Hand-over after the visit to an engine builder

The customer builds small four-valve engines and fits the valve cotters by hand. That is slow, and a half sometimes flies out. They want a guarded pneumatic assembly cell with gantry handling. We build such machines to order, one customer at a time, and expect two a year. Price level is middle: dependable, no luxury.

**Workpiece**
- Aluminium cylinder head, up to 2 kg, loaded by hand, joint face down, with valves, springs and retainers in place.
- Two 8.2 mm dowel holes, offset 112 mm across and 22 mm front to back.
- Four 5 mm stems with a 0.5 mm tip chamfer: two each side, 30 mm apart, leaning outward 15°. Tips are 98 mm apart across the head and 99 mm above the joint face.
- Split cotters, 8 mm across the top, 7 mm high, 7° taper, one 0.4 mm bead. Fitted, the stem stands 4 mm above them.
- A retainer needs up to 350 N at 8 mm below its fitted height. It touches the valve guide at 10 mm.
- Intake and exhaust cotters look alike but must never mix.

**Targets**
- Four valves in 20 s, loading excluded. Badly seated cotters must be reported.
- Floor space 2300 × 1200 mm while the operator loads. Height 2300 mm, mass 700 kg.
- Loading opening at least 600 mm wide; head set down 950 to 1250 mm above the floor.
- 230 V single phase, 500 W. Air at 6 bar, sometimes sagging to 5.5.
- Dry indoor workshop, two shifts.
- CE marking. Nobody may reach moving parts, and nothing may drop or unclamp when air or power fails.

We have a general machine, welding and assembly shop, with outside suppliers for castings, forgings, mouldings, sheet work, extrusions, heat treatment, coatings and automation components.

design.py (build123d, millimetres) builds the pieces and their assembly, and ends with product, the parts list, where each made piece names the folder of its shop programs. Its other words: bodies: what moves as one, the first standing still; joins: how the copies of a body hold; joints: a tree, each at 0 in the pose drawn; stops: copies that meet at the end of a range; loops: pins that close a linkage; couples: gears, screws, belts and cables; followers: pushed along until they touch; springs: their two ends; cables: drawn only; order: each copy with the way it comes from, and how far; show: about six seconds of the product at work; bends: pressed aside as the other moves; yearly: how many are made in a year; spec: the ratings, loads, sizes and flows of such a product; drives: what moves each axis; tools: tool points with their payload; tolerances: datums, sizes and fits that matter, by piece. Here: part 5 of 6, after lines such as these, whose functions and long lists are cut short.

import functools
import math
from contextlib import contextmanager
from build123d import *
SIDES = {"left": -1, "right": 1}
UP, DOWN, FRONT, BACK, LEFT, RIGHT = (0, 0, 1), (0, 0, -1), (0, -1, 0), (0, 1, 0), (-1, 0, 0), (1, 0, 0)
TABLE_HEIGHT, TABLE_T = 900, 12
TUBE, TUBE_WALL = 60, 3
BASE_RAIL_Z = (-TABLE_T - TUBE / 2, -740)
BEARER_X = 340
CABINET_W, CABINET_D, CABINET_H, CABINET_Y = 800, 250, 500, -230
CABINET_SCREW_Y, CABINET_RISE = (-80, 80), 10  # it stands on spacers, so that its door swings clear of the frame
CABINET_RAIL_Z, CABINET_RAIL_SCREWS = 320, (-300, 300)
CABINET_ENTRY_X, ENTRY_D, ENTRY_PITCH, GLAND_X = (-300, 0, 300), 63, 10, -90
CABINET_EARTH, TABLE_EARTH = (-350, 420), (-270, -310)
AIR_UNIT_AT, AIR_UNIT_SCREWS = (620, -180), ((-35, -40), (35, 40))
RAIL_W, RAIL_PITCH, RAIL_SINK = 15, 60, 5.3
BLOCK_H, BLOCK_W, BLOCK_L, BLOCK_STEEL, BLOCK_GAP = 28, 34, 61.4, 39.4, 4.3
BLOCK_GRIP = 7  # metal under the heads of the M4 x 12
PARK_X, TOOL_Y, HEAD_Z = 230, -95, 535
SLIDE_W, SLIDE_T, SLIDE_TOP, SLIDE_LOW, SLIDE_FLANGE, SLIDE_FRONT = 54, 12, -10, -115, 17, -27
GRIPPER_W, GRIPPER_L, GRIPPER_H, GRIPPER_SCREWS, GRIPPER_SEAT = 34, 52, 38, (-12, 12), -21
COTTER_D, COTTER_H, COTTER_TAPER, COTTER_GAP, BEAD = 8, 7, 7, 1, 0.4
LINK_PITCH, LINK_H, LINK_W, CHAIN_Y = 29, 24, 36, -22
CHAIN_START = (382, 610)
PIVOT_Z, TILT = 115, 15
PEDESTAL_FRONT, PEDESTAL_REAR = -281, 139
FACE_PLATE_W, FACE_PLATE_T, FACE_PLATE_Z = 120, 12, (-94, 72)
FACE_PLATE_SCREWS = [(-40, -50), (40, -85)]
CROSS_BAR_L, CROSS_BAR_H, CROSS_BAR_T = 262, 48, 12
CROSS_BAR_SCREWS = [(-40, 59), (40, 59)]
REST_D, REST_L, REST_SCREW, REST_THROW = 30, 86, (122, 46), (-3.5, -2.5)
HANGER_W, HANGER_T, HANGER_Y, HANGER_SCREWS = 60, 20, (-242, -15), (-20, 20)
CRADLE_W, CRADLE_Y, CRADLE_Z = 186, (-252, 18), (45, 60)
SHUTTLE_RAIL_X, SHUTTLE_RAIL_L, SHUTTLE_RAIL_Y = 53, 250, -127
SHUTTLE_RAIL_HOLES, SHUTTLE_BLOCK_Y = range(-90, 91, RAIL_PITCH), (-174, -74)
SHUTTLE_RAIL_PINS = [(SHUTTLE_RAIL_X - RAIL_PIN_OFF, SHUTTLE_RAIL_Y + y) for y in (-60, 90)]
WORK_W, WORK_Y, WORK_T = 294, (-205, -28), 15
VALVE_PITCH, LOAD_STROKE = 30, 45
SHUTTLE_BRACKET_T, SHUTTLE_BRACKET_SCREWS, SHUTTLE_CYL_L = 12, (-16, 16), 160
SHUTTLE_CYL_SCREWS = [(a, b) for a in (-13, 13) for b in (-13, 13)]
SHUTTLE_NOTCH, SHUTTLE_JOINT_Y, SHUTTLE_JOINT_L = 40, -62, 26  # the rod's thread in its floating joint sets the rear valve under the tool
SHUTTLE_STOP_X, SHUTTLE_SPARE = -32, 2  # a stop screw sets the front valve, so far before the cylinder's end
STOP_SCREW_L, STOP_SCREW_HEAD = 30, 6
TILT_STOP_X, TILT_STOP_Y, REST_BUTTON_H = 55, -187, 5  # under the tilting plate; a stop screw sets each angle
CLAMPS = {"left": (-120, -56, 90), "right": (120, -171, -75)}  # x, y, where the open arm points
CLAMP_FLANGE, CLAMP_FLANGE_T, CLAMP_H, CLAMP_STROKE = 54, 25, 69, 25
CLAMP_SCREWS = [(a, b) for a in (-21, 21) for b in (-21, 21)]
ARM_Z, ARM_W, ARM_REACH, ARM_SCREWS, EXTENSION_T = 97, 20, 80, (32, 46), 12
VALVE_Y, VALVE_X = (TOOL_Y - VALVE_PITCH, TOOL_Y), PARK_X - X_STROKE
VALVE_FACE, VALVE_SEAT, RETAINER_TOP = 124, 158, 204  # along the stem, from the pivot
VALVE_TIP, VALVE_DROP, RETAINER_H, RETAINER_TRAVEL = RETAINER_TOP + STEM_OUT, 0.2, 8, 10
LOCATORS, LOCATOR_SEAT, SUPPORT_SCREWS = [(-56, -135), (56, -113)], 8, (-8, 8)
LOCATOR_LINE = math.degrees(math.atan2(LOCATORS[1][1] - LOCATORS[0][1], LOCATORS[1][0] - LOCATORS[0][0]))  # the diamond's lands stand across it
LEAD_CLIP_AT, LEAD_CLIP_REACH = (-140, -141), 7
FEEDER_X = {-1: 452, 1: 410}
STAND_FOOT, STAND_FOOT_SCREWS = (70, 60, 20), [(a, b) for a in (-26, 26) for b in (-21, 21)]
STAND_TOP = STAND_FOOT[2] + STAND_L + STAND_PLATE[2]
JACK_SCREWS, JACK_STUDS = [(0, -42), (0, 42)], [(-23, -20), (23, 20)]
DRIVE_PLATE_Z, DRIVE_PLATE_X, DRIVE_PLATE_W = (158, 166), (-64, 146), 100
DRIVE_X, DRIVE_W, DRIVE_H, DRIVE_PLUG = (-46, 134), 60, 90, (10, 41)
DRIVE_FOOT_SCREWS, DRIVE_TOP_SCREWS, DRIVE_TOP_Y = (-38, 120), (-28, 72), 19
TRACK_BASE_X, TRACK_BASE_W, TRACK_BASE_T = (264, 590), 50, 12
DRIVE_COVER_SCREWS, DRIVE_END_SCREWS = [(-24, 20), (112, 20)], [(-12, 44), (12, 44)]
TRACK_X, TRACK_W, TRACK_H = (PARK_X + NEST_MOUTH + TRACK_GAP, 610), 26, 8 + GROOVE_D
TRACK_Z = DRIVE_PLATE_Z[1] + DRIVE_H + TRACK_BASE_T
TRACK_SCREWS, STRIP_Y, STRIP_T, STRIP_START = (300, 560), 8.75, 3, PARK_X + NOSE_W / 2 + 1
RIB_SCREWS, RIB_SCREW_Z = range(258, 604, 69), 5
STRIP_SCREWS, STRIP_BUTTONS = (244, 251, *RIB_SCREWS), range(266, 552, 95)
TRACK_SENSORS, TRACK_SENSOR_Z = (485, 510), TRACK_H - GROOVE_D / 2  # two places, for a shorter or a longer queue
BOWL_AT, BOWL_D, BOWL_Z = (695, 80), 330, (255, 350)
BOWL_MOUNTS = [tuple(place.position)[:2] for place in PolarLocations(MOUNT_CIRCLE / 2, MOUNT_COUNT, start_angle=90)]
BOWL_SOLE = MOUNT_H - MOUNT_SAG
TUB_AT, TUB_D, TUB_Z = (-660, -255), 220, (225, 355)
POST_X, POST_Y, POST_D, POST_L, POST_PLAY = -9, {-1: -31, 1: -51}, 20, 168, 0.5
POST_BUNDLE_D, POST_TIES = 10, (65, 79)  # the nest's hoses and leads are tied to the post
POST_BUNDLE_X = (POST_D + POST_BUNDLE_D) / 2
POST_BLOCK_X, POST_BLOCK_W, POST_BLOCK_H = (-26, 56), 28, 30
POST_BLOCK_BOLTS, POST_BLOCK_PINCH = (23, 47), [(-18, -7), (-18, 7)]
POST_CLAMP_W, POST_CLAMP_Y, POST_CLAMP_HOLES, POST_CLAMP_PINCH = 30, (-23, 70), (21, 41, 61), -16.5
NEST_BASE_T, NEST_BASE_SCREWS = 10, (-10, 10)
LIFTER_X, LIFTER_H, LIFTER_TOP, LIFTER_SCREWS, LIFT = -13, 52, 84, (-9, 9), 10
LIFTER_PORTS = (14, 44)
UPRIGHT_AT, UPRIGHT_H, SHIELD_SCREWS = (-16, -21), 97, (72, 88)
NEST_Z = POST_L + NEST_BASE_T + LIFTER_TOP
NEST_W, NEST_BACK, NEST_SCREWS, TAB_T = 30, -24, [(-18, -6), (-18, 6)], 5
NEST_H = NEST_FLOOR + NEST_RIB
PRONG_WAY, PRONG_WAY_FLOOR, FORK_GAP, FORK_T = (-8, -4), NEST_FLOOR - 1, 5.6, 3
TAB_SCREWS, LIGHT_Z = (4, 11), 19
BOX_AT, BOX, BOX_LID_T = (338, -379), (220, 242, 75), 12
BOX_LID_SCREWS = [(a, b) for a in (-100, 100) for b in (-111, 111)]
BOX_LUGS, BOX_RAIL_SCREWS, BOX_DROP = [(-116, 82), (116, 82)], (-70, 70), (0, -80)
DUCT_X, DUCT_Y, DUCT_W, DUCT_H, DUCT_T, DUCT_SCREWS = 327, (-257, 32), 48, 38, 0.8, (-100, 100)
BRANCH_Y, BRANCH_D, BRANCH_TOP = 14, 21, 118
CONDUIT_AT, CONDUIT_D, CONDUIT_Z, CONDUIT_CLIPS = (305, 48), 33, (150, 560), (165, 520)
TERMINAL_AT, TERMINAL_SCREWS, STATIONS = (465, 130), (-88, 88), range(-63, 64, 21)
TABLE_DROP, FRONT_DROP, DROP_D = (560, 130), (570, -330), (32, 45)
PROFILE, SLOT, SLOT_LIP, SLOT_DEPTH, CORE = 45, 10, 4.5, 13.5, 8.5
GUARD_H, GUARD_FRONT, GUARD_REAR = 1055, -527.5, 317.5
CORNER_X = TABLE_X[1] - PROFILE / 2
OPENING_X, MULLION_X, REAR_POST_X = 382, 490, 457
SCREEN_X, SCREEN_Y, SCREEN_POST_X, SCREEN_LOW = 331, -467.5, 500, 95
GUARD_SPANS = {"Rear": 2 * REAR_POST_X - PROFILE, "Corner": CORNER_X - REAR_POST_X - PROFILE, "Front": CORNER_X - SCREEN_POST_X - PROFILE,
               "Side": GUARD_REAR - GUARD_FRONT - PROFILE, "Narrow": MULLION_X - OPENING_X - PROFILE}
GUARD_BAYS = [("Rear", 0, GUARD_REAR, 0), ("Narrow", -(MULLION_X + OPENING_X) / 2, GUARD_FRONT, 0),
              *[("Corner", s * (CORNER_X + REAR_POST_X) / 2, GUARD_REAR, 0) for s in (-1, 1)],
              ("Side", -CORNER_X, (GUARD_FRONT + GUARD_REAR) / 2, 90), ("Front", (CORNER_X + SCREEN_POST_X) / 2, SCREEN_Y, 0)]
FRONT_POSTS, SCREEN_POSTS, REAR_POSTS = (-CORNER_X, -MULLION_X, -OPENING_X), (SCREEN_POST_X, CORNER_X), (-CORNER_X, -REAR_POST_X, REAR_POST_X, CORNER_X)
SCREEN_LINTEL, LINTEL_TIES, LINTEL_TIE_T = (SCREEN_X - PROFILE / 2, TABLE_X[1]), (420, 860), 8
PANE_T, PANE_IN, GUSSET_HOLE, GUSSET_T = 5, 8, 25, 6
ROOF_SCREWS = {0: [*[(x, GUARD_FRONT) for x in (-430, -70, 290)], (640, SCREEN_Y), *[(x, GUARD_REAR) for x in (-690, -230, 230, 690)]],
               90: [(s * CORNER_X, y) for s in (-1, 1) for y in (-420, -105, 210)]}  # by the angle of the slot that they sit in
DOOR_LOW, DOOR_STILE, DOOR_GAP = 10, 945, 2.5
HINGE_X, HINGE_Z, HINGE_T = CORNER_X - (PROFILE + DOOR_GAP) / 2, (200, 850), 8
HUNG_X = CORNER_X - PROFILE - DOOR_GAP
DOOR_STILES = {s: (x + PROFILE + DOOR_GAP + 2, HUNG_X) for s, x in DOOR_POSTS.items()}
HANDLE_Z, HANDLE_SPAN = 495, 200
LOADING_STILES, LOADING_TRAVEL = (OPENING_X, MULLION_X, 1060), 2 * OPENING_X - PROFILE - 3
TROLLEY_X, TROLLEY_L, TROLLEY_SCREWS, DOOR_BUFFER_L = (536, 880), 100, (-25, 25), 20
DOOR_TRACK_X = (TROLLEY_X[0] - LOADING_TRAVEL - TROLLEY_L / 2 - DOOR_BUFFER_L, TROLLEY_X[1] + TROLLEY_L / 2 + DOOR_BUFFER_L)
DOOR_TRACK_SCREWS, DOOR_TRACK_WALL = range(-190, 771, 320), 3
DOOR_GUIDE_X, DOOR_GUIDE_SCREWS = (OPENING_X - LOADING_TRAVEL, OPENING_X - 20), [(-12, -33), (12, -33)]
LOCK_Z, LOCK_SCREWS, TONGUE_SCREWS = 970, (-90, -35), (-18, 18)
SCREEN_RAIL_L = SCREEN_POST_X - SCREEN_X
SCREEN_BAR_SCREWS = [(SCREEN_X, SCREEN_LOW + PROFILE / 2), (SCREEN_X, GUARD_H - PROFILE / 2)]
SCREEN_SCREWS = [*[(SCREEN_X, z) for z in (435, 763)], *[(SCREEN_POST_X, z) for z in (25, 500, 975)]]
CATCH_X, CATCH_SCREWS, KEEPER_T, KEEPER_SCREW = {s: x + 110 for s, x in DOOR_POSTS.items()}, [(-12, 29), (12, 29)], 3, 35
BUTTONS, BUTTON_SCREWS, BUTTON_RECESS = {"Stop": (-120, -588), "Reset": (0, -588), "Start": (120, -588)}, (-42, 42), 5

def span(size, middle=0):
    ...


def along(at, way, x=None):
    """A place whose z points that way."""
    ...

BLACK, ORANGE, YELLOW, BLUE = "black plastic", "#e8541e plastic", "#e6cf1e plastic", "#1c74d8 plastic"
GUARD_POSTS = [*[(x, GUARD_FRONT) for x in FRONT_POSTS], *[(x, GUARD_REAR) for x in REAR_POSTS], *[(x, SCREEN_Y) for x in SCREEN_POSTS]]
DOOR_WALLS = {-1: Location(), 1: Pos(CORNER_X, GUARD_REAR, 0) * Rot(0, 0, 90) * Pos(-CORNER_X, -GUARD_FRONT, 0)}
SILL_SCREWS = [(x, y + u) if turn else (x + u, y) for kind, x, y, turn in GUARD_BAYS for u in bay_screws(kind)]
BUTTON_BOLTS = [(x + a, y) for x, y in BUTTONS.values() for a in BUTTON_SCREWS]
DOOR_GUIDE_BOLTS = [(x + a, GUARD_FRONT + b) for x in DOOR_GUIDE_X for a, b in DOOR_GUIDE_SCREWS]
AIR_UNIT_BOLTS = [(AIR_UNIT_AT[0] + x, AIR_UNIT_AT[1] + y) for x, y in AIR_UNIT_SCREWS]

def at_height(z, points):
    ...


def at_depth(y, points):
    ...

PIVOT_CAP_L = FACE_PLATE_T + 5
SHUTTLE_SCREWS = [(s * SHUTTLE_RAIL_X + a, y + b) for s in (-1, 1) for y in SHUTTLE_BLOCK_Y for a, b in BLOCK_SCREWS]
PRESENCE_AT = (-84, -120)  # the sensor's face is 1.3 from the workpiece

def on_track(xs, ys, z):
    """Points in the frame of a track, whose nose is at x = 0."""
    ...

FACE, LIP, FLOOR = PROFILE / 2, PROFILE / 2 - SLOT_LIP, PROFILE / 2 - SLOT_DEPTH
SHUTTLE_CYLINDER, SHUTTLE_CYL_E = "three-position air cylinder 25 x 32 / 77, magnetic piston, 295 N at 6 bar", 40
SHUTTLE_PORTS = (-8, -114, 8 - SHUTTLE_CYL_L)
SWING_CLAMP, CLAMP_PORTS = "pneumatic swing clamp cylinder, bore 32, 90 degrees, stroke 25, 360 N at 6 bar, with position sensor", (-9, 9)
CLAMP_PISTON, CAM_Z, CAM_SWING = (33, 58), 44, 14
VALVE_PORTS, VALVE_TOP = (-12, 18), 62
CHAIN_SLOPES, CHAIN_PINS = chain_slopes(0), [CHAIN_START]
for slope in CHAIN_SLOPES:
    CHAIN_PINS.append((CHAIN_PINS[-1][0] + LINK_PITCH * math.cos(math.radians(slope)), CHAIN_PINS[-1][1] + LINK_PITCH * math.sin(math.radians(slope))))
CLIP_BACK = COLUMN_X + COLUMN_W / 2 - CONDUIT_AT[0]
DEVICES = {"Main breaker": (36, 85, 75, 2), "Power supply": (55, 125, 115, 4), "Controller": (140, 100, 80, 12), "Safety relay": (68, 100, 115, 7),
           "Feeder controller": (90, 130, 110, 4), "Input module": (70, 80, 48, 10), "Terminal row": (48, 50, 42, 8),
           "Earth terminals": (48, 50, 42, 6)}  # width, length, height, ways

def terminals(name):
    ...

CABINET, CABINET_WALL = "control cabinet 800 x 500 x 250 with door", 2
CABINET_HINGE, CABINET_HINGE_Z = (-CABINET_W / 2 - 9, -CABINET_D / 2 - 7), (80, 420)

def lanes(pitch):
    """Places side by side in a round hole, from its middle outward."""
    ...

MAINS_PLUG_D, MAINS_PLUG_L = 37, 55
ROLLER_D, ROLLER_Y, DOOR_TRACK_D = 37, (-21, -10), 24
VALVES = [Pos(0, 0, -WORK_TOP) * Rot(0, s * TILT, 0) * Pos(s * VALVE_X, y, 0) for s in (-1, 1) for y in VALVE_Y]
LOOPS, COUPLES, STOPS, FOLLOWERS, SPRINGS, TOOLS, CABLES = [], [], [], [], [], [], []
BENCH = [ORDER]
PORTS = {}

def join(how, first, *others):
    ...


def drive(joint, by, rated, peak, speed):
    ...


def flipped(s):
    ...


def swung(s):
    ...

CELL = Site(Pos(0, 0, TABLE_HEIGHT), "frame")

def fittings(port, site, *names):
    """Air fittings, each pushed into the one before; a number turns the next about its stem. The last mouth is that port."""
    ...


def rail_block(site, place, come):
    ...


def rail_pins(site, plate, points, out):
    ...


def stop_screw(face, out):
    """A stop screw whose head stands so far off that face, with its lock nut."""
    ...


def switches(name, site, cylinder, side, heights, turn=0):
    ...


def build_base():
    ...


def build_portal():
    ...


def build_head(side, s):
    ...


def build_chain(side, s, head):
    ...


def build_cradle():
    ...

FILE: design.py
def build_shuttle(cradle):
    plate = cradle.at(Pos(0, 0, CRADLE_Z[1]))
    axis = plate.at(Pos(0, CRADLE_Y[1], BLOCK_H + WORK_T / 2))
    shuttle = plate.joint("shuttle", "slide", "work table", BACK, [-LOAD_STROKE, VALVE_PITCH], (SHUTTLE_RAIL_X, SHUTTLE_BLOCK_Y[0], 10))
    work = shuttle.at(Pos(0, 0, BLOCK_H + WORK_T))
    with plate.group("shuttle"):
        rail_pins(plate, plate.put("Tilting plate"), at_height(0, SHUTTLE_RAIL_PINS), UP)
        cradle.put("Rest button", *[Pos(x, TILT_STOP_Y, CRADLE_Z[0]) for x in span(2 * TILT_STOP_X)], come=DOWN)
        plate.put("Shuttle rail", *[along((s * SHUTTLE_RAIL_X, SHUTTLE_RAIL_Y, 0), UP, BACK) for s in (-1, 1)])
        plate.screws("M4x20", [(s * SHUTTLE_RAIL_X, SHUTTLE_RAIL_Y + y, RAIL_W - RAIL_SINK) for s in (-1, 1) for y in SHUTTLE_RAIL_HOLES], DOWN)
        with work.group("work table", BACK, 240):
            work.put("Work plate")
            joint = work.at(along((0, SHUTTLE_JOINT_Y, -WORK_T / 2), BACK))
            joint.put("Shuttle coupling")
            for x in span(2 * SHUTTLE_RAIL_X):
                for y in SHUTTLE_BLOCK_Y:
                    rail_block(shuttle, along((x, y, 0), UP, BACK), DOWN)
            work.screws("M4x12", at_height(BLOCK_GRIP - WORK_T, SHUTTLE_SCREWS), DOWN)
            work.put("Locator", Pos(*LOCATORS[0], -LOCATOR_SEAT))
            work.put("Diamond locator", Pos(*LOCATORS[1], -LOCATOR_SEAT) * Rot(0, 0, LOCATOR_LINE))
            work.screws("M5x12", at_height(-WORK_T, LOCATORS), UP)
        nose = along((0, 0, 0), FRONT, RIGHT)
        with axis.group("shuttle drive", BACK, 70):  # the rod is turned into its coupling on the way
            axis.put("Shuttle bracket")
            cylinder = axis.step(axis.add("Shuttle cylinder", nose) + axis.at(body=work.body).add("Shuttle piston rod", nose), BACK, 70)
            axis.screws("M5x16", at_depth(5.5 - SHUTTLE_BRACKET_T, SHUTTLE_CYL_SCREWS), BACK)
            joint.put("Shuttle rod nut", Pos(0, 0, SHUTTLE_JOINT_L), come=DOWN)
            screw = stop_screw(axis.at(along((SHUTTLE_STOP_X, 0, 0), BACK)), WORK_Y[1] + VALVE_PITCH + STOP_SCREW_L - CRADLE_Y[1])
            STOPS.append({"joint": "shuttle", "at": VALVE_PITCH, "between": ["Work plate-1", screw]})
            switches("shuttle switches", axis.at(nose), cylinder[0], SHUTTLE_CYL_E, (-30, -62, -90), -90)
            for k, z in enumerate(SHUTTLE_PORTS):
                fittings(f"shuttle {k}", axis.at(nose * along((0, SHUTTLE_CYL_E / 2, z), BACK, (1, 0, -0.6 * (k == 0)))), "Needle elbow")
        cradle.screws("M6x25", [(x, CRADLE_Y[1] - SHUTTLE_BRACKET_T / 2, CRADLE_Z[0]) for x in SHUTTLE_BRACKET_SCREWS], UP)
    plate.screws("M8x20", [(x, y, -8) for x in HANGER_SCREWS for y in HANGER_Y], DOWN, travel=150)
    drive("shuttle", cylinder, 247, 295, 150)

    work.put("Valve support", *[Pos(0, y, 0) for y in VALVE_Y])
    work.screws("M4x20", [(x, y, 12) for x in SUPPORT_SCREWS for y in VALVE_Y], DOWN)
    work.put("Workpiece sensor", Pos(*PRESENCE_AT, 0))
    work.put("Lead clip", Pos(*LEAD_CLIP_AT, 0))
    work.screws("M4x12", [(*PRESENCE_AT, 4)], DOWN)
    work.screws("M4x12", [(*LEAD_CLIP_AT, 4)], DOWN, "Button screw")
    for side, (x, y, points) in CLAMPS.items():
        clamp = work.at(Pos(x, y, 0))
        piston = clamp.joint(f"clamp {side}", "slide", f"clamp piston {side}", DOWN, [0, CLAMP_STROKE], (0, 0, CAM_Z))
        swing = piston.joint(f"swing {side}", "hinge", f"clamp arm {side}", DOWN, [0, 90], (0, 0, CAM_Z)).at(Rot(0, 0, points))
        unit = clamp.step(clamp.add("Swing clamp") + piston.add("Swing clamp piston") + swing.add(f"{side.title()} clamp rod"))
        clamp.screws("M5x35", at_height(CLAMP_FLANGE_T, CLAMP_SCREWS), DOWN, travel=130, onward=[(0, -120, 0)])
        for k, u in enumerate(CLAMP_PORTS):
            fittings(f"clamp {side} {k}", clamp.at(along((u, CLAMP_FLANGE / 2, CLAMP_FLANGE_T / 2), BACK)), "Nipple")
        arm = swing.at(Pos(0, 0, ARM_Z))
        with arm.group(f"arm {side}", UP, 40):
            arm.put("Clamp arm")
            arm.put("Arm extension", come=DOWN)
            arm.screws("M5x25", [(u, 0, ARM_W - 6) for u in ARM_SCREWS], DOWN)
            spindle = arm.at(Pos(ARM_REACH, 0, 0))
            spindle.step(spindle.add("Clamp spindle") + spindle.add("Clamp pad"), DOWN)
            spindle.put("Nut M10")
        arm.put("Large washer M6", Pos(0, 0, ARM_W))
        arm.screws("M6x12", [(0, 0, ARM_W + 1.6)], DOWN, "Button screw")
        drive(f"clamp {side}", unit[:2], 360, 360, 100)
    workpiece = work.add("Cylinder head")
    for k, place in enumerate(VALVES):
        valve = work.at(place)
        retainer = valve.joint(f"retainer {k + 1}", "slide", f"spring cap {k + 1}", DOWN, [0, RETAINER_TRAVEL], (0, 0, RETAINER_TOP - COTTER_H / 2))
        workpiece += valve.add("Engine valve") + valve.add("Engine cotter", swung(1), swung(-1)) + retainer.add("Engine retainer") + valve.add("Engine valve spring")
        SPRINGS.append({"copy": workpiece[-1], "from": [valve.body, valve.point((0, 0, VALVE_SEAT))], "to": [retainer.body, retainer.point((0, 0, RETAINER_TOP - 3))]})
    work.step(workpiece, UP, 130)
    join("rests", "Work plate-1", workpiece[0])  # over its two locators, with the clamps open
    TOOLS.append({"on": "Work plate-1", "at": work.point((0, sum(WORK_Y) / 2, 0)), "payload_kg": 2})
    return work


def build_rests(cradle):
    face = CELL.at(Pos(0, PEDESTAL_FRONT, PIVOT_Z))
    with face.group("face plate", FRONT, 110):
        face.put("Face plate")
        face.put("Cross bar", Pos(0, -FACE_PLATE_T, 0), come=FRONT)
        face.screws("M8x20", at_depth(0, CROSS_BAR_SCREWS), FRONT)
        (x, z), (dx, dz) = REST_SCREW, REST_THROW
        face.put("Rest bar", *[along((s * (x + dx), -FACE_PLATE_T, z + dz), BACK, (-s * dx, 0, -dz)) for s in (-1, 1)], come=BACK)
        face.screws("M6x25", [(s * x, -FACE_PLATE_T - CROSS_BAR_T, z) for s in (-1, 1)], BACK)
    face.screws("M6x25", at_depth(-FACE_PLATE_T, FACE_PLATE_SCREWS), BACK)
    cradle.put("Pivot cap", along((0, PEDESTAL_FRONT, 0), FRONT), come=FRONT)
    cradle.screws("M6x30", [(0, PEDESTAL_FRONT - PIVOT_CAP_L, 0)], BACK)


def stand(name, site, post):
    with site.group(name):
        site.put("Stand foot")
        site.put(post, Pos(0, 0, STAND_FOOT[2]))
        site.screws("M8x25", [(0, 0, 9)], UP)
    site.screws("M6x30", at_height(STAND_FOOT[2], STAND_FOOT_SCREWS), DOWN)


def build_feeder(side, s):
    site = CELL.at(Pos(s * FEEDER_X[s], TOOL_Y, 0) * swung(s))
    stand(f"stand {side}", site, "Stand post")
    site.put("Stand plate", Pos(0, 0, STAND_TOP))
    site.screws("M8x20", [(0, 0, STAND_TOP - 9)], DOWN)
    site.screws("M8x45", at_height(DRIVE_PLATE_Z[1] - 1, JACK_STUDS), DOWN, "Stud")
    site.put("Nut M8", *[Pos(x, y, STAND_TOP) for x, y in JACK_SCREWS + JACK_STUDS])
    site.put("Nut M8", *[along((x, y, DRIVE_PLATE_Z[0]), DOWN) for x, y in JACK_STUDS])
    unit = site.at(Pos(0, 0, DRIVE_PLATE_Z[1]))
    with unit.group(f"feeder {side}"):
        unit.put("Drive plate")
        unit.put("Jack screw", *[Pos(x, y, 0) for x, y in JACK_SCREWS])  # they are run into the stand by turns as the drive is let down
        site.put("Nut M8", *[along((x, y, DRIVE_PLATE_Z[0]), DOWN) for x, y in JACK_SCREWS], come=DOWN)
        unit.step(unit.add("Feeder drive") + unit.add("Feeder leaf pack", Pos(DRIVE_X[0], 0, 0), Pos(DRIVE_X[1] - 14, 0, 0))
                  + unit.add("Feeder cover", *[Pos(0, y, 0) for y in span(DRIVE_W - 2)]))
        for y in span(DRIVE_W):
            unit.screws("M4x12", at_depth(y, DRIVE_COVER_SCREWS), Vector(0, -y, 0).normalized())
        unit.screws("M4x12", [(DRIVE_X[0], y, z) for y, z in DRIVE_END_SCREWS], RIGHT, travel=40)
        site.screws("M6x16", [(x, 0, DRIVE_PLATE_Z[0]) for x in DRIVE_FOOT_SCREWS], UP)
    plug = unit.at(along((DRIVE_PLUG[0], -s * DRIVE_W / 2, DRIVE_PLUG[1]), (0, -s, 0), (s, 0, 0)))
    plug.step(plug.add("Feeder socket") + plug.add("Feeder plug"), UP, 20)
    PORTS[f"feeder {side}"] = plug.at(along((0, -34, 26), FRONT))
    track = CELL.at(Pos(s * TRACK_X[0], TOOL_Y, TRACK_Z) * swung(s))
    with track.group(f"track {side}", UP, 30):
        track.put("Track")
        track.put("Track rib", Rot(90, 0, 0))
        track.screws("M3x25", on_track(RIB_SCREWS, [-TRACK_W / 2], RIB_SCREW_Z), BACK)
        track.put("Track base", come=DOWN)
        track.screws("M4x12", on_track(TRACK_SCREWS, span(2 * STRIP_Y), 6 - TRACK_BASE_T), UP)
        track.put("Cover strip", *[Pos(0, y * STRIP_Y, TRACK_H + STRIP_T / 2) * Rot(90 - 90 * y, 0, 0) for y in (-1, 1)])
        track.screws("M3x8", on_track(STRIP_SCREWS, span(2 * STRIP_Y), TRACK_H + STRIP_T), DOWN)
        track.screws("M3x8", on_track(STRIP_BUTTONS, span(2 * STRIP_Y), TRACK_H + STRIP_T), DOWN, "Button screw")
        for k, y in enumerate((s, -s)):
            sensor = track.at(along(*on_track(TRACK_SENSORS[1:], [y * TRACK_W / 2], TRACK_SENSOR_Z), (0, y, 0)))
            sensor.put("Level sensor")
            PORTS[f"level {side} {k}"] = sensor.at(Pos(0, 0, 14))
    unit.screws("M5x20", [(x, y, DRIVE_H + TRACK_BASE_T) for x in DRIVE_TOP_SCREWS for y in span(2 * DRIVE_TOP_Y)], DOWN)

    site = CELL.at(Pos(s * BOWL_AT[0], BOWL_AT[1], 0))
    with site.group(f"bowl {side}", UP, 60):
        site.step(site.add("Bowl drive") + site.add(f"{side.title()} bowl") + site.add(f"{side.title()} bowl ramp", Rot(0, 0, -90)))
        for x, y in BOWL_MOUNTS:
            mount = site.at(Pos(x, y, 0))
            mount.step(mount.add("Bowl mount") + mount.add("Bowl mount disc", Location(), along((0, 0, BOWL_SOLE), DOWN)), DOWN, 35)
    site.put("Nut M8", *[along(at, DOWN) for at in at_height(-TABLE_T, BOWL_MOUNTS)], come=DOWN, travel=25)
    site.put("Bowl lid", Pos(0, 0, BOWL_Z[1]))
    site.screws("M10x25", [(0, 0, BOWL_Z[1] + 12)], DOWN)


def build_tub():
    site = CELL.at(Pos(*TUB_AT, 0))
    stand("tub stand", site, "Tub post")
    site.put("Refill tub", Pos(0, 0, TUB_Z[0]))
    site.put("Large washer M8", Pos(0, 0, TUB_Z[0] + 4), travel=140)
    site.screws("M8x20", [(0, 0, TUB_Z[0] + 6)], DOWN)


def build_nest(side, s):
    post = CELL.at(Pos(s * (PARK_X + POST_X), TOOL_Y + POST_Y[s], 0))
    foot = post.at(Pos(0, 0, POST_BLOCK_H / 2) * flipped(s))
    holder = foot.put("Post foot", come=(0, 0, s))
    post.put("Washer M6", *[Pos(s * x, 0, POST_BLOCK_H) for x in POST_BLOCK_BOLTS])
    post.screws("M6x40", [(s * x, 0, POST_BLOCK_H + 1.6) for x in POST_BLOCK_BOLTS], DOWN)
    pillar = post.put("Nest post")
    foot.screws("M5x25", at_depth(-POST_BLOCK_W / 2, POST_BLOCK_PINCH), BACK)
    base = CELL.at(Pos(s * PARK_X, TOOL_Y, POST_L) * swung(s))
    lifter = base.at(Pos(LIFTER_X, 0, NEST_BASE_T))
    yoke = lifter.joint(f"lift {side}", "slide", f"nest {side}", UP, [0, LIFT], (7, 0, LIFTER_H - 5))
    nest = yoke.at(Pos(-LIFTER_X, 0, LIFTER_TOP))
    upright = base.at(Pos(UPRIGHT_AT[0], s * UPRIGHT_AT[1], NEST_BASE_T))
    with base.group(f"escapement {side}", UP, 35):
        base.put("Nest base")
        drive(f"lift {side}", lifter.step(lifter.add("Lift cylinder") + yoke.add("Lift yoke")), 70, 94, 50)
        lifter.screws("M4x12", [(x, 0, -5) for x in LIFTER_SCREWS], UP)
        for k, z in enumerate(LIFTER_PORTS):
            elbow = lifter.at(along((-14, 0, z), LEFT, (0, s, 0)))
            elbow.put("Small elbow")
            PORTS[f"lift {side} {k}"] = elbow.at(along((14, 0, 11), RIGHT))
        nest.put("Nest")
        nest.put("Nest stop", Pos(0, 0, NEST_H))
        nest.screws("M4x30", at_height(NEST_H + FORK_T, NEST_SCREWS), DOWN)
        for k in (0, 1):
            tab = nest.at(Rot(0, 0, 90 + 90 * s + 180 * k) * Pos(0, NEST_W / 2, 0))
            tab.put("Sensor tab", come=BACK)
            tab.screws("M3x10", [(0, TAB_T, z) for z in TAB_SCREWS], FRONT)
            guide = tab.at(along((0, TAB_T, LIGHT_Z), BACK))
            guide.put("Cotter sensor")
            PORTS[f"light {side} {k}"] = guide.at(Pos(0, 0, 14))
        upright.put("Nest upright", come=(0, -s, 0))
        upright.screws("M4x12", [(0, 0, -5)], UP)
        upright.put("Nest shield", Pos(0, -6.5 * s, 0), come=(0, -s, 0))
        upright.screws("M3x10", [(0, -8 * s, z) for z in SHIELD_SCREWS], (0, s, 0))
        clamp = post.put("Post clamp", Pos(0, 0, POST_L), come=DOWN)
        base.screws("M5x25", [(POST_X, y, 14 - POST_CLAMP_W) for y in NEST_BASE_SCREWS], UP)
    post.screws("M5x25", [(POST_CLAMP_W / 2, POST_CLAMP_PINCH, POST_L - POST_CLAMP_W / 2)], LEFT)
    join("clamp", pillar, holder, clamp)
    ties = post.add("Post tie", *[Pos(0, 0, z) * swung(s) for z in POST_TIES])
    BENCH[-1].append({"put": ties, "in_place": "tied"})
    join("tie", pillar, *ties)


def din_rail(site, rail, screws, devices):
    """A rail and what snaps onto it; each device's terminals are listed in two rows, under its copy's name."""
    carrier = site.put(rail, travel=250)
    site.screws("M5x10", [(x, 0, 1) for x in screws], DOWN, "Button screw")
    x = -sum(DEVICES[name][0] + 2 for name in devices) / 2
    for name in devices:
        device = site.at(Pos(x + DEVICES[name][0] / 2, 0, 0))
        copy = device.put(name, travel=250)
        join("snap", carrier, copy)
        PORTS[copy] = [[device.at(Pos(*p)) for p in row] for row in terminals(name)]
        x += DEVICES[name][0] + 2


def build_services(side, s):
    conduit = CELL.at(Pos(s * CONDUIT_AT[0], CONDUIT_AT[1], 0))
    with conduit.group(f"conduit {side}", (s, 0, 0), 30):
        tube = conduit.put("Conduit", Pos(0, 0, CONDUIT_Z[0]))
        for z, come in zip(CONDUIT_CLIPS, (DOWN, UP)):
            join("clamp", tube, conduit.put("Conduit clip", Pos(0, 0, z) * flipped(s), come=come))
    conduit.screws("M5x16", [(s * (CLIP_BACK + 8), 30, z) for z in CONDUIT_CLIPS], (-s, 0, 0))
    valves = CELL.at(Pos(s * TERMINAL_AT[0], TERMINAL_AT[1], 0) * swung(s))
    valves.step(valves.add("Valve terminal") + valves.add("Valve coils"))
    valves.screws("M5x35", [(0, y, 25) for y in TERMINAL_SCREWS], DOWN)
    for x in VALVE_PORTS[s > 0:]:  # the outlets that no hose takes; the collet grips the stopper
        join("press", f"Valve terminal-{1 + (s > 0)}", valves.put("Port stopper", Pos(x, s * STATIONS[-1], VALVE_TOP), travel=20))
    duct = CELL.at(Pos(s * DUCT_X, sum(DUCT_Y) / 2, 0))
    trough = duct.put("Duct")
    duct.screws("M5x10", [(0, y, DUCT_T) for y in DUCT_SCREWS], DOWN, "Button screw")
    lid = duct.put("Duct lid", Pos(0, 0, DUCT_H + 2 * DUCT_T) * Rot(0, 180, 0))
    join("clamp", trough, lid)
    join("snap", lid, CELL.put("Branch conduit", Pos(s * DUCT_X, BRANCH_Y, 0)))
    box = CELL.at(Pos(s * BOX_AT[0], BOX_AT[1], 0))
    box.put(f"{side.title()} box")
    box.screws("M5x16", at_height(8, BOX_LUGS), DOWN)
    din_rail(box.at(Pos(0, 0, 12) * swung(s)), "Box DIN rail", BOX_RAIL_SCREWS, ["Input module", "Terminal row"])
    box.put("Box lid", Pos(0, 0, BOX[2]))
    box.screws("M4x16", at_height(BOX[2] - 4.5, BOX_LID_SCREWS), DOWN)


CABINET_Z = BASE_RAIL_Z[1] + TUBE / 2 + CABINET_RISE
MAINS_PLUG_AT = (GLAND_X, 300, MAINS_PLUG_D / 2 - TABLE_HEIGHT)


def earth(name, site):
    site.put("Earth lug", travel=20)
    site.screws("M6x10", [(0, 0, 1)], DOWN, "Button screw")
    PORTS[f"earth {name}"] = site.at(along((20, 0, 3), RIGHT))


def build_controls():
    cabinet = CELL.at(Pos(0, CABINET_Y, CABINET_Z))
    # Open, the door swings by hand; shut, its lock holds it
    door = cabinet.joint("cabinet door", "hinge", "switch door", DOWN, [0, 110], (*CABINET_HINGE, CABINET_HINGE_Z[0]), holds_by="hand", lifts_off=True)
    for k, x in enumerate(span(2 * BEARER_X)):
        seats = [Pos(x, y, -CABINET_RISE) for y in CABINET_SCREW_Y]
        join("crimp", f"Cabinet bearer-{k + 1}", *cabinet.put("Rivet nut", *seats))
        cabinet.put("Cabinet spacer", *seats)
    shell = cabinet.put("Cabinet", come=FRONT, travel=400)
    cabinet.screws("M6x25", [(s * BEARER_X, y, CABINET_WALL) for s in (-1, 1) for y in CABINET_SCREW_Y], DOWN)
    din_rail(cabinet.at(along((0, CABINET_D / 2 - 15, CABINET_RAIL_Z), FRONT, RIGHT)), "Cabinet DIN rail", CABINET_RAIL_SCREWS,
             ["Earth terminals", "Feeder controller", "Safety relay", "Power supply", "Main breaker", "Controller", "Feeder controller"])
    join("snap", shell, *cabinet.put("Cable entry", *[Pos(x, 0, CABINET_H) for x in CABINET_ENTRY_X]))
    cabinet.put("Mains gland", Pos(GLAND_X, 0, CABINET_H))
    cabinet.put("Gland nut", along((GLAND_X, 0, CABINET_H - CABINET_WALL), DOWN), come=DOWN)
    earth("cabinet", cabinet.at(along(*at_depth(CABINET_D / 2 - 14, [CABINET_EARTH]), FRONT, RIGHT)))
    with door.group("earthed door"):
        door.put("Cabinet door")
        earth("door", door.at(along(*at_depth(-CABINET_D / 2, [CABINET_EARTH]), BACK, DOWN)))
    BENCH[-1][-1] = {"put": ["@earthed door"], "path": [(0, 0, 30), (0, -200, 0)]}
    CELL.put("Mains plug", along(MAINS_PLUG_AT, BACK, RIGHT), come=BACK, travel=100)
    CELL.put("Air service unit", Pos(*AIR_UNIT_AT, -TABLE_T), come=DOWN)
    CELL.screws("M6x16", at_height(-TABLE_T - 6, AIR_UNIT_BOLTS), UP)
    for name, at in BUTTONS.items():
        CELL.step(CELL.add(f"{name} box", Pos(*at, 0)) + CELL.add(f"{name} button", Pos(*at, 0)))
    CELL.screws("M5x16", at_height(8, BUTTON_BOLTS), DOWN)


def gusset(place, nuts=2, onward=(0, 0, 100)):
    site = CELL.at(place)
    legs = [along((0, 0, GUSSET_HOLE), RIGHT, UP), Pos(GUSSET_HOLE, 0, 0)]
    for leg in legs[:nuts]:
        site.slot_nut(leg)
    site.put("Gusset", come=(1, 0, 1), travel=20)
    for leg in legs:
        site.at(leg).screws("M8x16", [(0, 0, GUSSET_T)], DOWN, "Button screw", 45, [onward])


def glaze(site, width, name, strip, left, right):
    """A pane and its two strips, let down between two uprights."""
    strips = site.put(strip, *[Pos(s * width / 2, 0, 0) * Rot(0, 0, 90 * s) for s in (-1, 1)], travel=GUARD_H)
    sheet = site.put(name, travel=GUARD_H)
    for rubber, upright in zip(strips, (left, right)):
        join("clamp", rubber, upright, sheet)


def lying(x, y, z, holes=UP):
    """The place of a profile along x whose cross holes open that way."""
    return along((x, y, z + FACE), RIGHT, BACK if holes == UP else FRONT)


def build_guard():
    posts = dict(zip(GUARD_POSTS, CELL.put("Guard post", *[Pos(x, y, GUARD_H / 2) for x, y in GUARD_POSTS])))
    CELL.screws("M10x35", at_height(-TABLE_T, GUARD_POSTS), UP)
    for kind, x, y, turn in GUARD_BAYS:
        bay = CELL.at(Pos(x, y, 0) * Rot(0, 0, turn))
        bay.put(f"{kind} sill", lying(0, 0, 0), travel=GUARD_H)
        ends = [posts[tuple(bay.point((u, 0, 0))[:2])] for u in span(GUARD_SPANS[kind] + PROFILE)]
        glaze(bay.at(Pos(0, 0, PROFILE)), GUARD_SPANS[kind], f"{kind} pane", "Post strip", *ends)
    CELL.screws("M8x40", at_height(-TABLE_T, SILL_SCREWS), UP)
    for s in (-1, 1):
        gusset(along((s * REAR_POST_X, GUARD_REAR - FACE, 0), UP, FRONT), nuts=1)

    middle, top = SCREEN_X - FACE + SCREEN_RAIL_L / 2, GUARD_H - PROFILE
    with CELL.group("screen", LEFT, 40):
        CELL.put("Screen stile", Pos(SCREEN_X, SCREEN_Y, (GUARD_H + SCREEN_LOW) / 2))
        for z, way in ((SCREEN_LOW, DOWN), (top, UP)):
            CELL.put("Screen bar", lying(middle, SCREEN_Y, z, way), come=way)
            CELL.screws("M10x50", [(SCREEN_X, SCREEN_Y, z + FACE + way[2] * FLOOR)], -Vector(way), "Button screw")
    gusset(along((SCREEN_POST_X - FACE, SCREEN_Y, SCREEN_LOW + PROFILE), UP, LEFT), onward=(0, -200, 0))
    gusset(along((SCREEN_POST_X - FACE, SCREEN_Y, top), DOWN, LEFT), onward=(0, -200, 0))
    for seats, slot in ((SCREEN_SCREWS, UP), (SCREEN_BAR_SCREWS, RIGHT)):
        for at in at_depth(SCREEN_Y - FACE, seats):
            CELL.slot_nut(along(at, FRONT, slot))
    screen = CELL.at(Pos(0, SCREEN_Y - FACE, 0))
    screen.put("Screen pane", come=FRONT)
    screen.put("Large washer M8", *[along(at, FRONT) for at in at_depth(-PANE_T, SCREEN_SCREWS + SCREEN_BAR_SCREWS)], come=FRONT)
    screen.screws("M8x16", at_depth(-PANE_T - 2, SCREEN_SCREWS + SCREEN_BAR_SCREWS), BACK, "Button screw")

    for name, x, y, xs in (("Front", 0, GUARD_FRONT, FRONT_POSTS), ("Screen", sum(SCREEN_LINTEL) / 2, SCREEN_Y, SCREEN_POSTS), ("Rear", 0, GUARD_REAR, REAR_POSTS)):
        CELL.put(f"{name} lintel", lying(x, y, GUARD_H))
        CELL.screws("M10x50", [(u, y, GUARD_H + FACE + FLOOR) for u in xs], DOWN, "Button screw")
    seats = [(x, y) for x in LINTEL_TIES for y in (GUARD_FRONT, SCREEN_Y)]
    for at in at_height(GUARD_H + PROFILE, seats):
        CELL.slot_nut(Pos(*at))
    CELL.put("Lintel tie", *[Pos(x, (GUARD_FRONT + SCREEN_Y) / 2, GUARD_H + PROFILE) for x in LINTEL_TIES])
    CELL.screws("M8x20", at_height(GUARD_H + PROFILE + LINTEL_TIE_T, seats), DOWN, "Button screw")
    for s, name, front in ((-1, "Side sill", GUARD_FRONT), (1, "Side lintel", SCREEN_Y)):
        CELL.put(name, Pos(s * CORNER_X, (front + GUARD_REAR) / 2, 0) * Rot(0, 0, 90) * lying(0, 0, GUARD_H))
        for y, way in ((front + FACE, BACK), (GUARD_REAR - FACE, FRONT)):
            gusset(along((s * (CORNER_X - FACE), y, GUARD_H + FACE), way, (-s, 0, 0)))


DOOR_FACE, DOOR_TOP_SLOT = GUARD_FRONT - FACE, DOOR_LOW + PROFILE + DOOR_STILE + FACE


def face_nuts(site, seats, slot=UP):
    for at in at_depth(DOOR_FACE, seats):
        site.slot_nut(along(at, FRONT, slot))


def face_screws(site, seats):
    site.screws("M8x20", at_depth(DOOR_FACE - HINGE_T, seats), BACK, "Button screw")


def door_leaf(door, stiles, bar, panes):
    middle, low = (stiles[0] + stiles[-1]) / 2, DOOR_LOW + PROFILE

    def bar_screws(z, way):
        door.screws("M10x50", [(x, GUARD_FRONT, z + FACE + way[2] * FLOOR) for x in stiles], -Vector(way), "Button screw")

    door.put(bar, lying(middle, GUARD_FRONT, DOOR_LOW, DOWN))
    uprights = door.put("Door stile", *[Pos(x, GUARD_FRONT, low + DOOR_STILE / 2) for x in stiles])
    bar_screws(DOOR_LOW, DOWN)
    for k, name in enumerate(panes):
        a, b = stiles[k:k + 2]
        glaze(door.at(Pos((a + b) / 2, GUARD_FRONT, low)), b - a - PROFILE, name, "Door strip", *uprights[k:k + 2])
    door.put(bar, lying(middle, GUARD_FRONT, low + DOOR_STILE))
    bar_screws(low + DOOR_STILE, UP)


def door_handle(door, x):
    seats = [(x, z) for z in span(HANDLE_SPAN, HANDLE_Z)]
    face_nuts(door, seats)
    door.put("Door handle", Pos(x, DOOR_FACE, HANDLE_Z), come=FRONT)
    face_screws(door, seats)


def build_service_door(side, s):
    wall = CELL.at(DOOR_WALLS[s])
    catch = [f"{name}-{1 + (s > 0)}" for name in ("Catch keeper", "Door catch")]
    STOPS.append({"joint": f"door {side}", "at": 0, "between": catch})
    door = wall.joint(f"door {side}", "hinge", f"guard door {side}", (0, 0, s), [0, 155], (s * HINGE_X, DOOR_FACE - HINGE_T, HINGE_Z[0]), holds_by=catch)
    leaves = [(site, [(s * x, z) for z in HINGE_Z]) for site, x in ((wall, CORNER_X), (door, HUNG_X))]
    face_nuts(*leaves[0])
    with door.group(f"door {side}", FRONT):
        door_leaf(door, [s * x for x in DOOR_STILES[s]][::s], f"{side.title()} door bar", [f"{side.title()} door pane"])
        face_nuts(*leaves[1])
        for z in HINGE_Z:
            pin = Pos(s * HINGE_X, DOOR_FACE - HINGE_T, z) * flipped(s)
            door.step(wall.add("Hinge post leaf", pin) + door.add("Hinge door leaf", pin), FRONT)
        face_screws(*leaves[1])
    face_screws(*leaves[0])
    back = Pos(s * CATCH_X[s], GUARD_FRONT + FACE, 0)
    keeper = door.at(back * Pos(0, 0, DOOR_LOW + FACE) * flipped(s))
    keeper.slot_nut(along((KEEPER_SCREW, 0, 0), BACK, RIGHT))
    keeper.put("Catch keeper", come=BACK)
    keeper.screws("M8x12", [(KEEPER_SCREW, KEEPER_T, 0)], FRONT, "Button screw", onward=[(0, 0, 100)])
    wall.put("Door catch", back)
    wall.at(back).screws("M5x16", at_height(6, CATCH_SCREWS), DOWN, travel=70)
    latch = s * (DOOR_STILES[s][0] + 55)
    for site, name, z in ((door, "Door magnet", DOOR_TOP_SLOT), (wall, "Door switch", GUARD_H + FACE)):
        face_nuts(site, [(latch, z)], RIGHT)
        site.put(name, Pos(latch, DOOR_FACE, z), come=FRONT)
        face_screws(site, [(latch, z)])
    PORTS[f"door {side}"] = wall.at(along((latch - 35, DOOR_FACE - 10, GUARD_H + FACE), LEFT))
    door_handle(door, s * DOOR_STILES[s][0])

def build_roof():
    roof, seats = CELL.at(Pos(0, 0, GUARD_H + PROFILE)), sum(ROOF_SCREWS.values(), [])
    for turn, points in ROOF_SCREWS.items():
        for x, y in points:
            roof.slot_nut(Pos(x, y, 0) * Rot(0, 0, turn))
    roof.put("Roof pane")
    roof.put("Large washer M8", *[Pos(x, y, PANE_T) for x, y in seats])
    roof.screws("M8x16", at_height(PANE_T + 2, seats), DOWN, "Button screw")


def build_loading_door():
    door = CELL.joint("loading door", "slide", "sliding door", LEFT, [0, LOADING_TRAVEL], (TROLLEY_X[0], DOOR_FACE + sum(ROLLER_Y) / 2, GUARD_H + FACE), holds_by="hand")
    CELL.put("Door guide", *[Pos(x, GUARD_FRONT, 0) for x in DOOR_GUIDE_X])
    CELL.screws("M5x16", at_height(6, DOOR_GUIDE_BOLTS), DOWN)
    face_nuts(CELL, [(x, GUARD_H + FACE) for x in DOOR_TRACK_SCREWS], RIGHT)
    gear = CELL.at(Pos(0, DOOR_FACE, GUARD_H + FACE))
    trolleys = gear.at(body=door.body).add("Door trolley", *[Pos(x, 0, 0) for x in TROLLEY_X])
    buffers = gear.add("Door buffer", *[Pos(x, 0, 0) for x in span(DOOR_TRACK_X[1] - DOOR_TRACK_X[0] - DOOR_BUFFER_L, sum(DOOR_TRACK_X) / 2)])
    gear.step(gear.add("Door track") + trolleys + buffers, FRONT)
    gear.screws("M8x12", [(x, -DOOR_TRACK_WALL, 0) for x in DOOR_TRACK_SCREWS], BACK, "Button screw", 60)
    STOPS.extend({"joint": "loading door", "at": at, "between": pair} for at, *pair in zip((LOADING_TRAVEL, 0), trolleys, buffers))
    seats = [(x + u, DOOR_TOP_SLOT) for x in TROLLEY_X for u in TROLLEY_SCREWS]
    with door.group("loading door", RIGHT, 700):
        door_leaf(door, LOADING_STILES, "Loading door bar", ["Narrow door pane", "Loading door pane"])
        face_nuts(door, seats, RIGHT)
    face_screws(door, seats)
    door_handle(door, OPENING_X)
    for site, name, x, heights in ((CELL, "Guard lock", -OPENING_X, LOCK_SCREWS), (door, "Door tongue", OPENING_X, TONGUE_SCREWS)):
        seats = [(x, LOCK_Z + z) for z in heights]
        face_nuts(site, seats)
        site.put(name, Pos(x, DOOR_FACE, LOCK_Z), come=FRONT)
        face_screws(site, seats)


build_base()
build_portal()
HEADS = {side: build_head(side, s) for side, s in SIDES.items()}
LINKS = {side: build_chain(side, s, HEADS[side][0]) for side, s in SIDES.items()}
CRADLE = build_cradle()
WORK = build_shuttle(CRADLE)
build_rests(CRADLE)
for side, s in SIDES.items():
    build_services(side, s)
    build_nest(side, s)
    build_feeder(side, s)
build_tub()
build_controls()
build_guard()
for side, s in SIDES.items():
    build_service_door(side, s)
build_loading_door()
build_roof()


# ================================================================ hoses and cables
# Air:     6 bar mains -> service unit (filter, regulator, two dump valves) -> 8 mm hose -> both valve terminals. Each terminal has a 5/3 valve
#          with pilot check valves for its side's X, Z, gripper and lift; the right one also works the tilt and, by two valves, the shuttle;
#          the left one both clamps, with one valve spare. The three outlets that have no hose are stopped.
# 230 V:   plug (the isolator) -> cord 3 x 1.5 -> gland -> main breaker 6 A, 30 mA -> power supply, and through the safety relay's contacts ->
#          feeder controllers (3 A each), which feed a linear drive (0.2 A) and a bowl drive (0.7 A) by 3 x 0.75 cords.
# Earth:   the cord's third core -> earth terminals -> a wire each to the cabinet, its door, the table, the power supply and both feeder
#          controllers, and from those to the drives in their cords.
# 24 V:    power supply 5 A -> controller (0.5 A), safety relay (0.2 A), guard lock (0.4 A), dump valves (0.1 A each), both boxes' terminal rows
#          and input modules (0.3 A each). The controller's outputs take their supply from the safety relay, and drive the valve coils
#          (0.04 A each, 13 at most) by one multicore cable a terminal.
# Inputs:  X, Z (up, pressed, down), gripper and lift switches and each nest's two cotter sensors -> input module of their side -> bus cable ->
#          controller; tilt, shuttle, clamp, level and workpiece sensors and the start button -> controller. Every sensor lead has three cores.
#          The service unit's pressure switch -> controller; no cycle starts under 5.5 bar.
#          A head picks only when both halves are seen, and a valve is good only if Z reported the pressing depth and the jaws shut.
# Safety:  the loading door's lock, the stop button and the service doors -> safety relay, two channels each. The valve coils have power only
#          while the loading door is shut and locked, and it is freed only when every axis stands; the air stays on. The stop button and the
#          service doors also drop both dump valves and cut the feeders, until the reset button is pressed. With the coils off the check
#          valves hold rams, cradle and clamps where they are, and returning air moves nothing.
#          A head leaves home only while the other is home and both Z axes are up; tilt and shuttle move only while both heads are home.
HOSE, LEAD, PALE, CORD, EARTH = BLUE, "black rubber", "white plastic", "dark grey rubber", "#7fae2a plastic"
ENTRY_Z = CABINET_Z + CABINET_H


def cable(d, finish, *stations):
    CABLES.append({"d": d, "finish": finish, "through": list(stations)})


def leaving(port):
    return [port.body, port.point(), port.way(UP)]


def entering(port):
    return [port.body, port.point(), port.way(DOWN)]


def on(site, at, way):
    return [site.body, site.point(at), site.way(Vector(way).normalized())]


def run(s, *points, lane=(0, 0), body="frame"):
    """Stations (place, heading[, across]) given for the right side. In a bundle a line keeps its lane: so far across."""
    stations = []
    for at, way, *across in points:
        at, way = Vector(at), Vector(way).normalized()
        if across:
            beside = way.cross(Vector(across[0])).normalized()
            at += beside.cross(way) * lane[0] + beside * lane[1]
        stations.append(on(CELL.at(body=body), (s * at.X, at.Y, at.Z), (s * way.X, way.Y, way.Z)))
    return stations


def backwards(stations):
    return [[body, at, [-a for a in way]] for body, at, way in reversed(stations)]


def from_valve(s, valve, port):
    x, y = TERMINAL_AT[0] + VALVE_PORTS[port], TERMINAL_AT[1] + STATIONS[valve]
    return run(s, ((x, y, VALVE_TOP), UP), ((x - 28, y - 2, VALVE_TOP + 28 + 7 * port), LEFT))


def valve_to_conduit(s, valve, port, lane):
    x, y = CONDUIT_AT
    return from_valve(s, valve, port) + run(s, ((x + 58, y + 26, 88), (-1, -0.6, 0), FRONT), lane=lane)


def box_to_duct(s, way):
    """From a terminal of the input module to the rear end of the duct."""
    terminal = PORTS[f"Input module-{1 + (s > 0)}"][s > 0][way]
    x, y, _ = terminal.point()
    lane = DUCT_X + 3.5 * (way - 4)
    return [leaving(terminal)] + run(s, ((s * x, y + 15, 64), BACK), ((lane, DUCT_Y[0] - 10, 18), BACK), ((lane, BRANCH_Y - 40, 14), BACK))


def box_to_conduit(s, way):
    x, y = DUCT_X + 4 * math.cos(way * math.tau / 6), BRANCH_Y + 4 * math.sin(way * math.tau / 6)
    return box_to_duct(s, way) + run(s, ((x, y, DUCT_H - 2), UP), ((x, y, BRANCH_TOP - 3), UP))


def up_conduit(s, lane):
    return run(s, *[((*CONDUIT_AT, z), UP, FRONT) for z in (CONDUIT_Z[0] + 1, CONDUIT_Z[1] + 30)], lane=lane)


def to_head(side, s, lane, reach):
    """Up the conduit, through the drag chain and round a loop over the head, which reaches in to that x."""
    x, y = CONDUIT_AT
    end, high = CHAIN_PINS[-1], 704 - lane[1]
    return (up_conduit(s, lane)
            + run(s, ((x, y - 36, 630), (0.1, -1, 0), DOWN), ((x + 42, CHAIN_Y, CHAIN_START[1] + 3), (1, 0, -0.15), BACK), lane=lane)
            + [on(link, (LINK_PITCH / 2, s * lane[0], lane[1]), RIGHT) for link in LINKS[side]]
            + run(s, ((end[0] - 25, CHAIN_Y + lane[0], end[1] - lane[1] + 1), LEFT), ((reach + 36, CHAIN_Y + lane[0], high - 2), LEFT),
                  ((reach, CHAIN_Y + lane[0] - 36, high), FRONT), body=HEADS[side][0].body))


def wire_head(side, s):
    head, slide = HEADS[side]

    def on_head(*points):
        return run(s, *points, body=head.body)

    def hose(d, valve, port, lane, reach, *rest):
        cable(d, HOSE, *valve_to_conduit(s, valve, port, lane), *to_head(side, s, lane, reach), *rest)

    def down_the_head(x, y):
        return on_head(((220, -98, 710), RIGHT), ((x, y, 650), DOWN), ((x, y, HEAD_Z + 5), DOWN))

    def sling(y, out=0):
        return run(s, ((333 + out, y, 442), DOWN), body=slide.body)

    hose(6, 1, 0, (-7, -2.3), 193, *on_head(((232, -102, 684), (0.8, -0.85, -0.5))), entering(PORTS[f"z {side} 0"]))
    hose(6, 1, 1, (7, -2.3), 162, entering(PORTS[f"z {side} 1"]))
    hose(6, 2, 0, (0, -2.3), 170, entering(PORTS[f"regulator {side}"]))
    cable(4, HOSE, leaving(PORTS[f"union {side}"]), *sling(-120), entering(PORTS[f"grip {side} 0"]))
    hose(4, 2, 1, (-7.5, 3.2), 190, *down_the_head(261, -112), *sling(-115), entering(PORTS[f"grip {side} 1"]))
    sensor = on(slide, (s * GRIPPER_W / 2, -4, SLIDE_LOW - 13), (-s, 0, -0.3))
    over, _, beside_clip = down_the_head(266, -119)
    cable(3, LEAD, *box_to_conduit(s, 2), *to_head(side, s, (-2.5, 3.2), 180), over, entering(PORTS[f"socket {side}"]))
    cable(3, PALE, leaving(PORTS[f"plug {side}"]), beside_clip, *sling(-123, -4), sensor)
    for k, switch in enumerate(PORTS[f"z switches {side}"]):
        z = switch.point()[2] - TABLE_HEIGHT
        cable(3, LEAD, *box_to_conduit(s, 3 + k), *to_head(side, s, (3 + 4.5 * k, 3.2), 160 + 6 * k),
              *on_head(((215, -90 + 4 * k, 714), RIGHT), ((271 - 4 * k, TOOL_Y, 665), DOWN), ((271 - 4 * k, TOOL_Y, z + 16), DOWN)), entering(switch))
    switch, = PORTS[f"press switch {side}"]
    z = switch.point()[2] - TABLE_HEIGHT
    cable(3, LEAD, *box_to_conduit(s, 7), *to_head(side, s, (5.5, 6.8), 163),
          *on_head(((215, -82, 714), RIGHT), ((265, -76, 665), DOWN), ((246, -60, z + 2), LEFT)), entering(switch))


def wire_x_cylinder(side, s):
    def droop(lane):
        return run(s, ((305, 0, 642), (0.1, -1, 0.3), RIGHT), ((350, -58, 640), (1, -0.45, -0.7), BACK), ((412, -76, 568), (1, 0, -0.95), BACK),
                   ((506, -76, 530), RIGHT, BACK), lane=lane)

    near, far = (-3.2, -8.6), (3.2, -8.6)
    cable(6, HOSE, *valve_to_conduit(s, 3, 0, near), *up_conduit(s, near), *run(s, ((296, -8, 642), FRONT)), entering(PORTS[f"x {side} 0"]))
    cable(6, HOSE, *valve_to_conduit(s, 3, 1, far), *up_conduit(s, far), *droop((0, 0)), entering(PORTS[f"x {side} 1"]))
    near, far = PORTS[f"x switches {side}"]
    cable(3, LEAD, *box_to_conduit(s, 5), *up_conduit(s, (-2, 8)), *droop((-2, 5))[:2], *run(s, ((384, -72, 608), (0.3, 0, -1)), ((381, -52, 578), (-0.5, 1, -0.1))), entering(near))
    cable(3, PALE if s < 0 else LEAD, *box_to_conduit(s, 6), *up_conduit(s, (2, 8)), *droop((2, 5)), *run(s, ((588, -52, 588), (1, 1, 0))), entering(far))


def wire_nest(side, s):
    def up_the_post(u, v):
        x, y = PARK_X + POST_X + POST_BUNDLE_X + u, TOOL_Y + POST_Y[s] + v
        return [((x, y, z), UP) for z in (POST_TIES[0] - 2, POST_TIES[-1] + 5)]

    for k in (0, 1):
        port = PORTS[f"lift {side} {k}"]
        z = port.point()[2] - TABLE_HEIGHT
        cable(4, HOSE, *from_valve(s, 0, k), *run(s, ((335, 52, 62 + 5 * k), (-1, -0.3, -0.3)), ((290, 0, 48 + 5 * k), (-0.5, -1, -0.1)),
                                                  *up_the_post(4 * k - 2, 1.6), ((246, -68, z - 36), (0, 0.5, 1)), ((214, -56, z), LEFT)), entering(port))
        lane = DUCT_X + 3.5 * (k - 4)
        rise = [((244, -138, 160), UP), ((262, -148, 240), UP)] if k == 0 else [((250, -70, 170), (0, 0.4, 1)), ((240, -42, 255), UP)]
        cable(2.2, PALE, *box_to_duct(s, k), *run(s, ((lane, DUCT_Y[1] + 2, 20), BACK), ((lane - 12, DUCT_Y[1] + 14, 24), LEFT), ((lane - 24, DUCT_Y[1], 28), FRONT),
                                                  ((262, -75, 30 + 3 * k), (-0.4, -1, 0)), *up_the_post(2.5 - 2.5 * k, -2), *rise), entering(PORTS[f"light {side} {k}"]))
    cable(2.5, LEAD, *box_to_duct(s, 8), *run(s, ((DUCT_X + 14, DUCT_Y[1] + 4, 14), BACK), ((DUCT_X - 16, DUCT_Y[1] + 26, 20), LEFT), ((DUCT_X - 41, DUCT_Y[1], 22), FRONT),
                                              ((262, -75, 26), (-0.4, -1, 0)), *up_the_post(-2.5, -2), ((244, -66, 160), (-0.3, 0.4, 1)),
                                              ((PARK_X + LIFTER_X, TOOL_Y + 10, NEST_Z - LIFTER_TOP + 30), FRONT)))


WAYS = {}


def through_hole(x, y, top, low, pitch=7.2):
    u, v = next(WAYS.setdefault((x, y), iter(lanes(pitch))))
    return run(1, *[((x + u, y + v, z), DOWN) for z in (top, low)])


def to_cabinet(entry, device, row, way):
    """From under the table through a hole in the cabinet's roof to a terminal."""
    terminal = PORTS[device][row][way]
    return through_hole(CABINET_ENTRY_X[entry], CABINET_Y, ENTRY_Z + 10, ENTRY_Z - 8, ENTRY_PITCH) + [on(terminal, (0, 36, 48), FRONT), entering(terminal)]


def under_table(s, drop, *terminal):
    return through_hole(s * drop[0], drop[1], 6, -TABLE_T - TUBE, 7) + to_cabinet(*terminal)


def wire_fixture():
    def behind_column(s, lane):
        return run(s, ((165, 140, 122 + 18 * s), (1, 0.05, -0.1), BACK), ((370, 175, 118), (1, 0, -0.1), BACK), lane=lane)

    def to_controller(s, k):
        return behind_column(s, (4 * k - 8, 6)) + run(s, ((515, 150 + 4 * k, 112), (1, -0.2, -0.3))) + under_table(s, TABLE_DROP, 1 + s, "Controller-1", 1, k + 3 * (s > 0))

    def from_work_table(lane):
        return run(-1, ((60 - lane, 62, 80), (0, 1, -0.9)))  # a hanging loop, long enough for both strokes

    cable(6, HOSE, *from_valve(1, 4, 0), *run(1, ((300, 192, 112), LEFT)), entering(PORTS["tilt 0"]))
    cable(6, HOSE, *from_valve(1, 4, 1), entering(PORTS["tilt 1"]))
    for k in range(3):
        cable(6, HOSE, *from_valve(1, 5 + k // 2, k % 2), *backwards(behind_column(1, (6.5 * k - 6.5, 0))), entering(PORTS[f"shuttle {k}"]))
        cable(3, LEAD, leaving(PORTS["shuttle switches"][k]), *run(1, ((50, 92 + 4 * k, 138), (1, 0.3, -0.2))), *to_controller(1, k))
    for k, switch in enumerate(PORTS["tilt switches"]):
        cable(3, LEAD, leaving(switch), *run(1, ((265, 226 - 4 * k, 78), (1, 0, 0.3))), *to_controller(1, 3 + k)[1:])

    for n, (side, (x, y, _)) in enumerate(CLAMPS.items()):
        for k, u in enumerate((*CLAMP_PORTS, 0)):  # two hoses and the sensor's lead
            over = [on(WORK, (x, WORK_Y[1] - 6 + u / 4, 6 + 4 * (u == 0)), LEFT) for x in (60, -40)]
            over.append(on(WORK, (-62 + u / 2, WORK_Y[1] + 70, 0), (0, 1, -0.3)))  # they drop behind the tilting plate, in the loading position too
            route = over * (side == "right") + from_work_table(u / 2 - 30 + 14 * n)
            if u:
                cable(4, HOSE, leaving(PORTS[f"clamp {side} {k}"]), *route, *behind_column(-1, (9 * n + 4.5 * k - 7, 0)), *backwards(from_valve(-1, 4 + n, k)))
            else:
                cable(3, LEAD, on(WORK, (x, y + CLAMP_FLANGE / 2, 20), BACK), *route, *to_controller(-1, n))
    x, y = PRESENCE_AT
    cable(3, PALE, on(WORK, (x - 10, y, 4), LEFT), *[on(WORK, (u, LEAD_CLIP_AT[1] + LEAD_CLIP_REACH, 4), LEFT) for u in span(10, LEAD_CLIP_AT[0])[::-1]],
          on(WORK, (-WORK_W / 2 - 10, y, 2), BACK),
          on(WORK, (-WORK_W / 2 - 4, WORK_Y[1], 2), BACK), *from_work_table(-40), *to_controller(-1, 2))
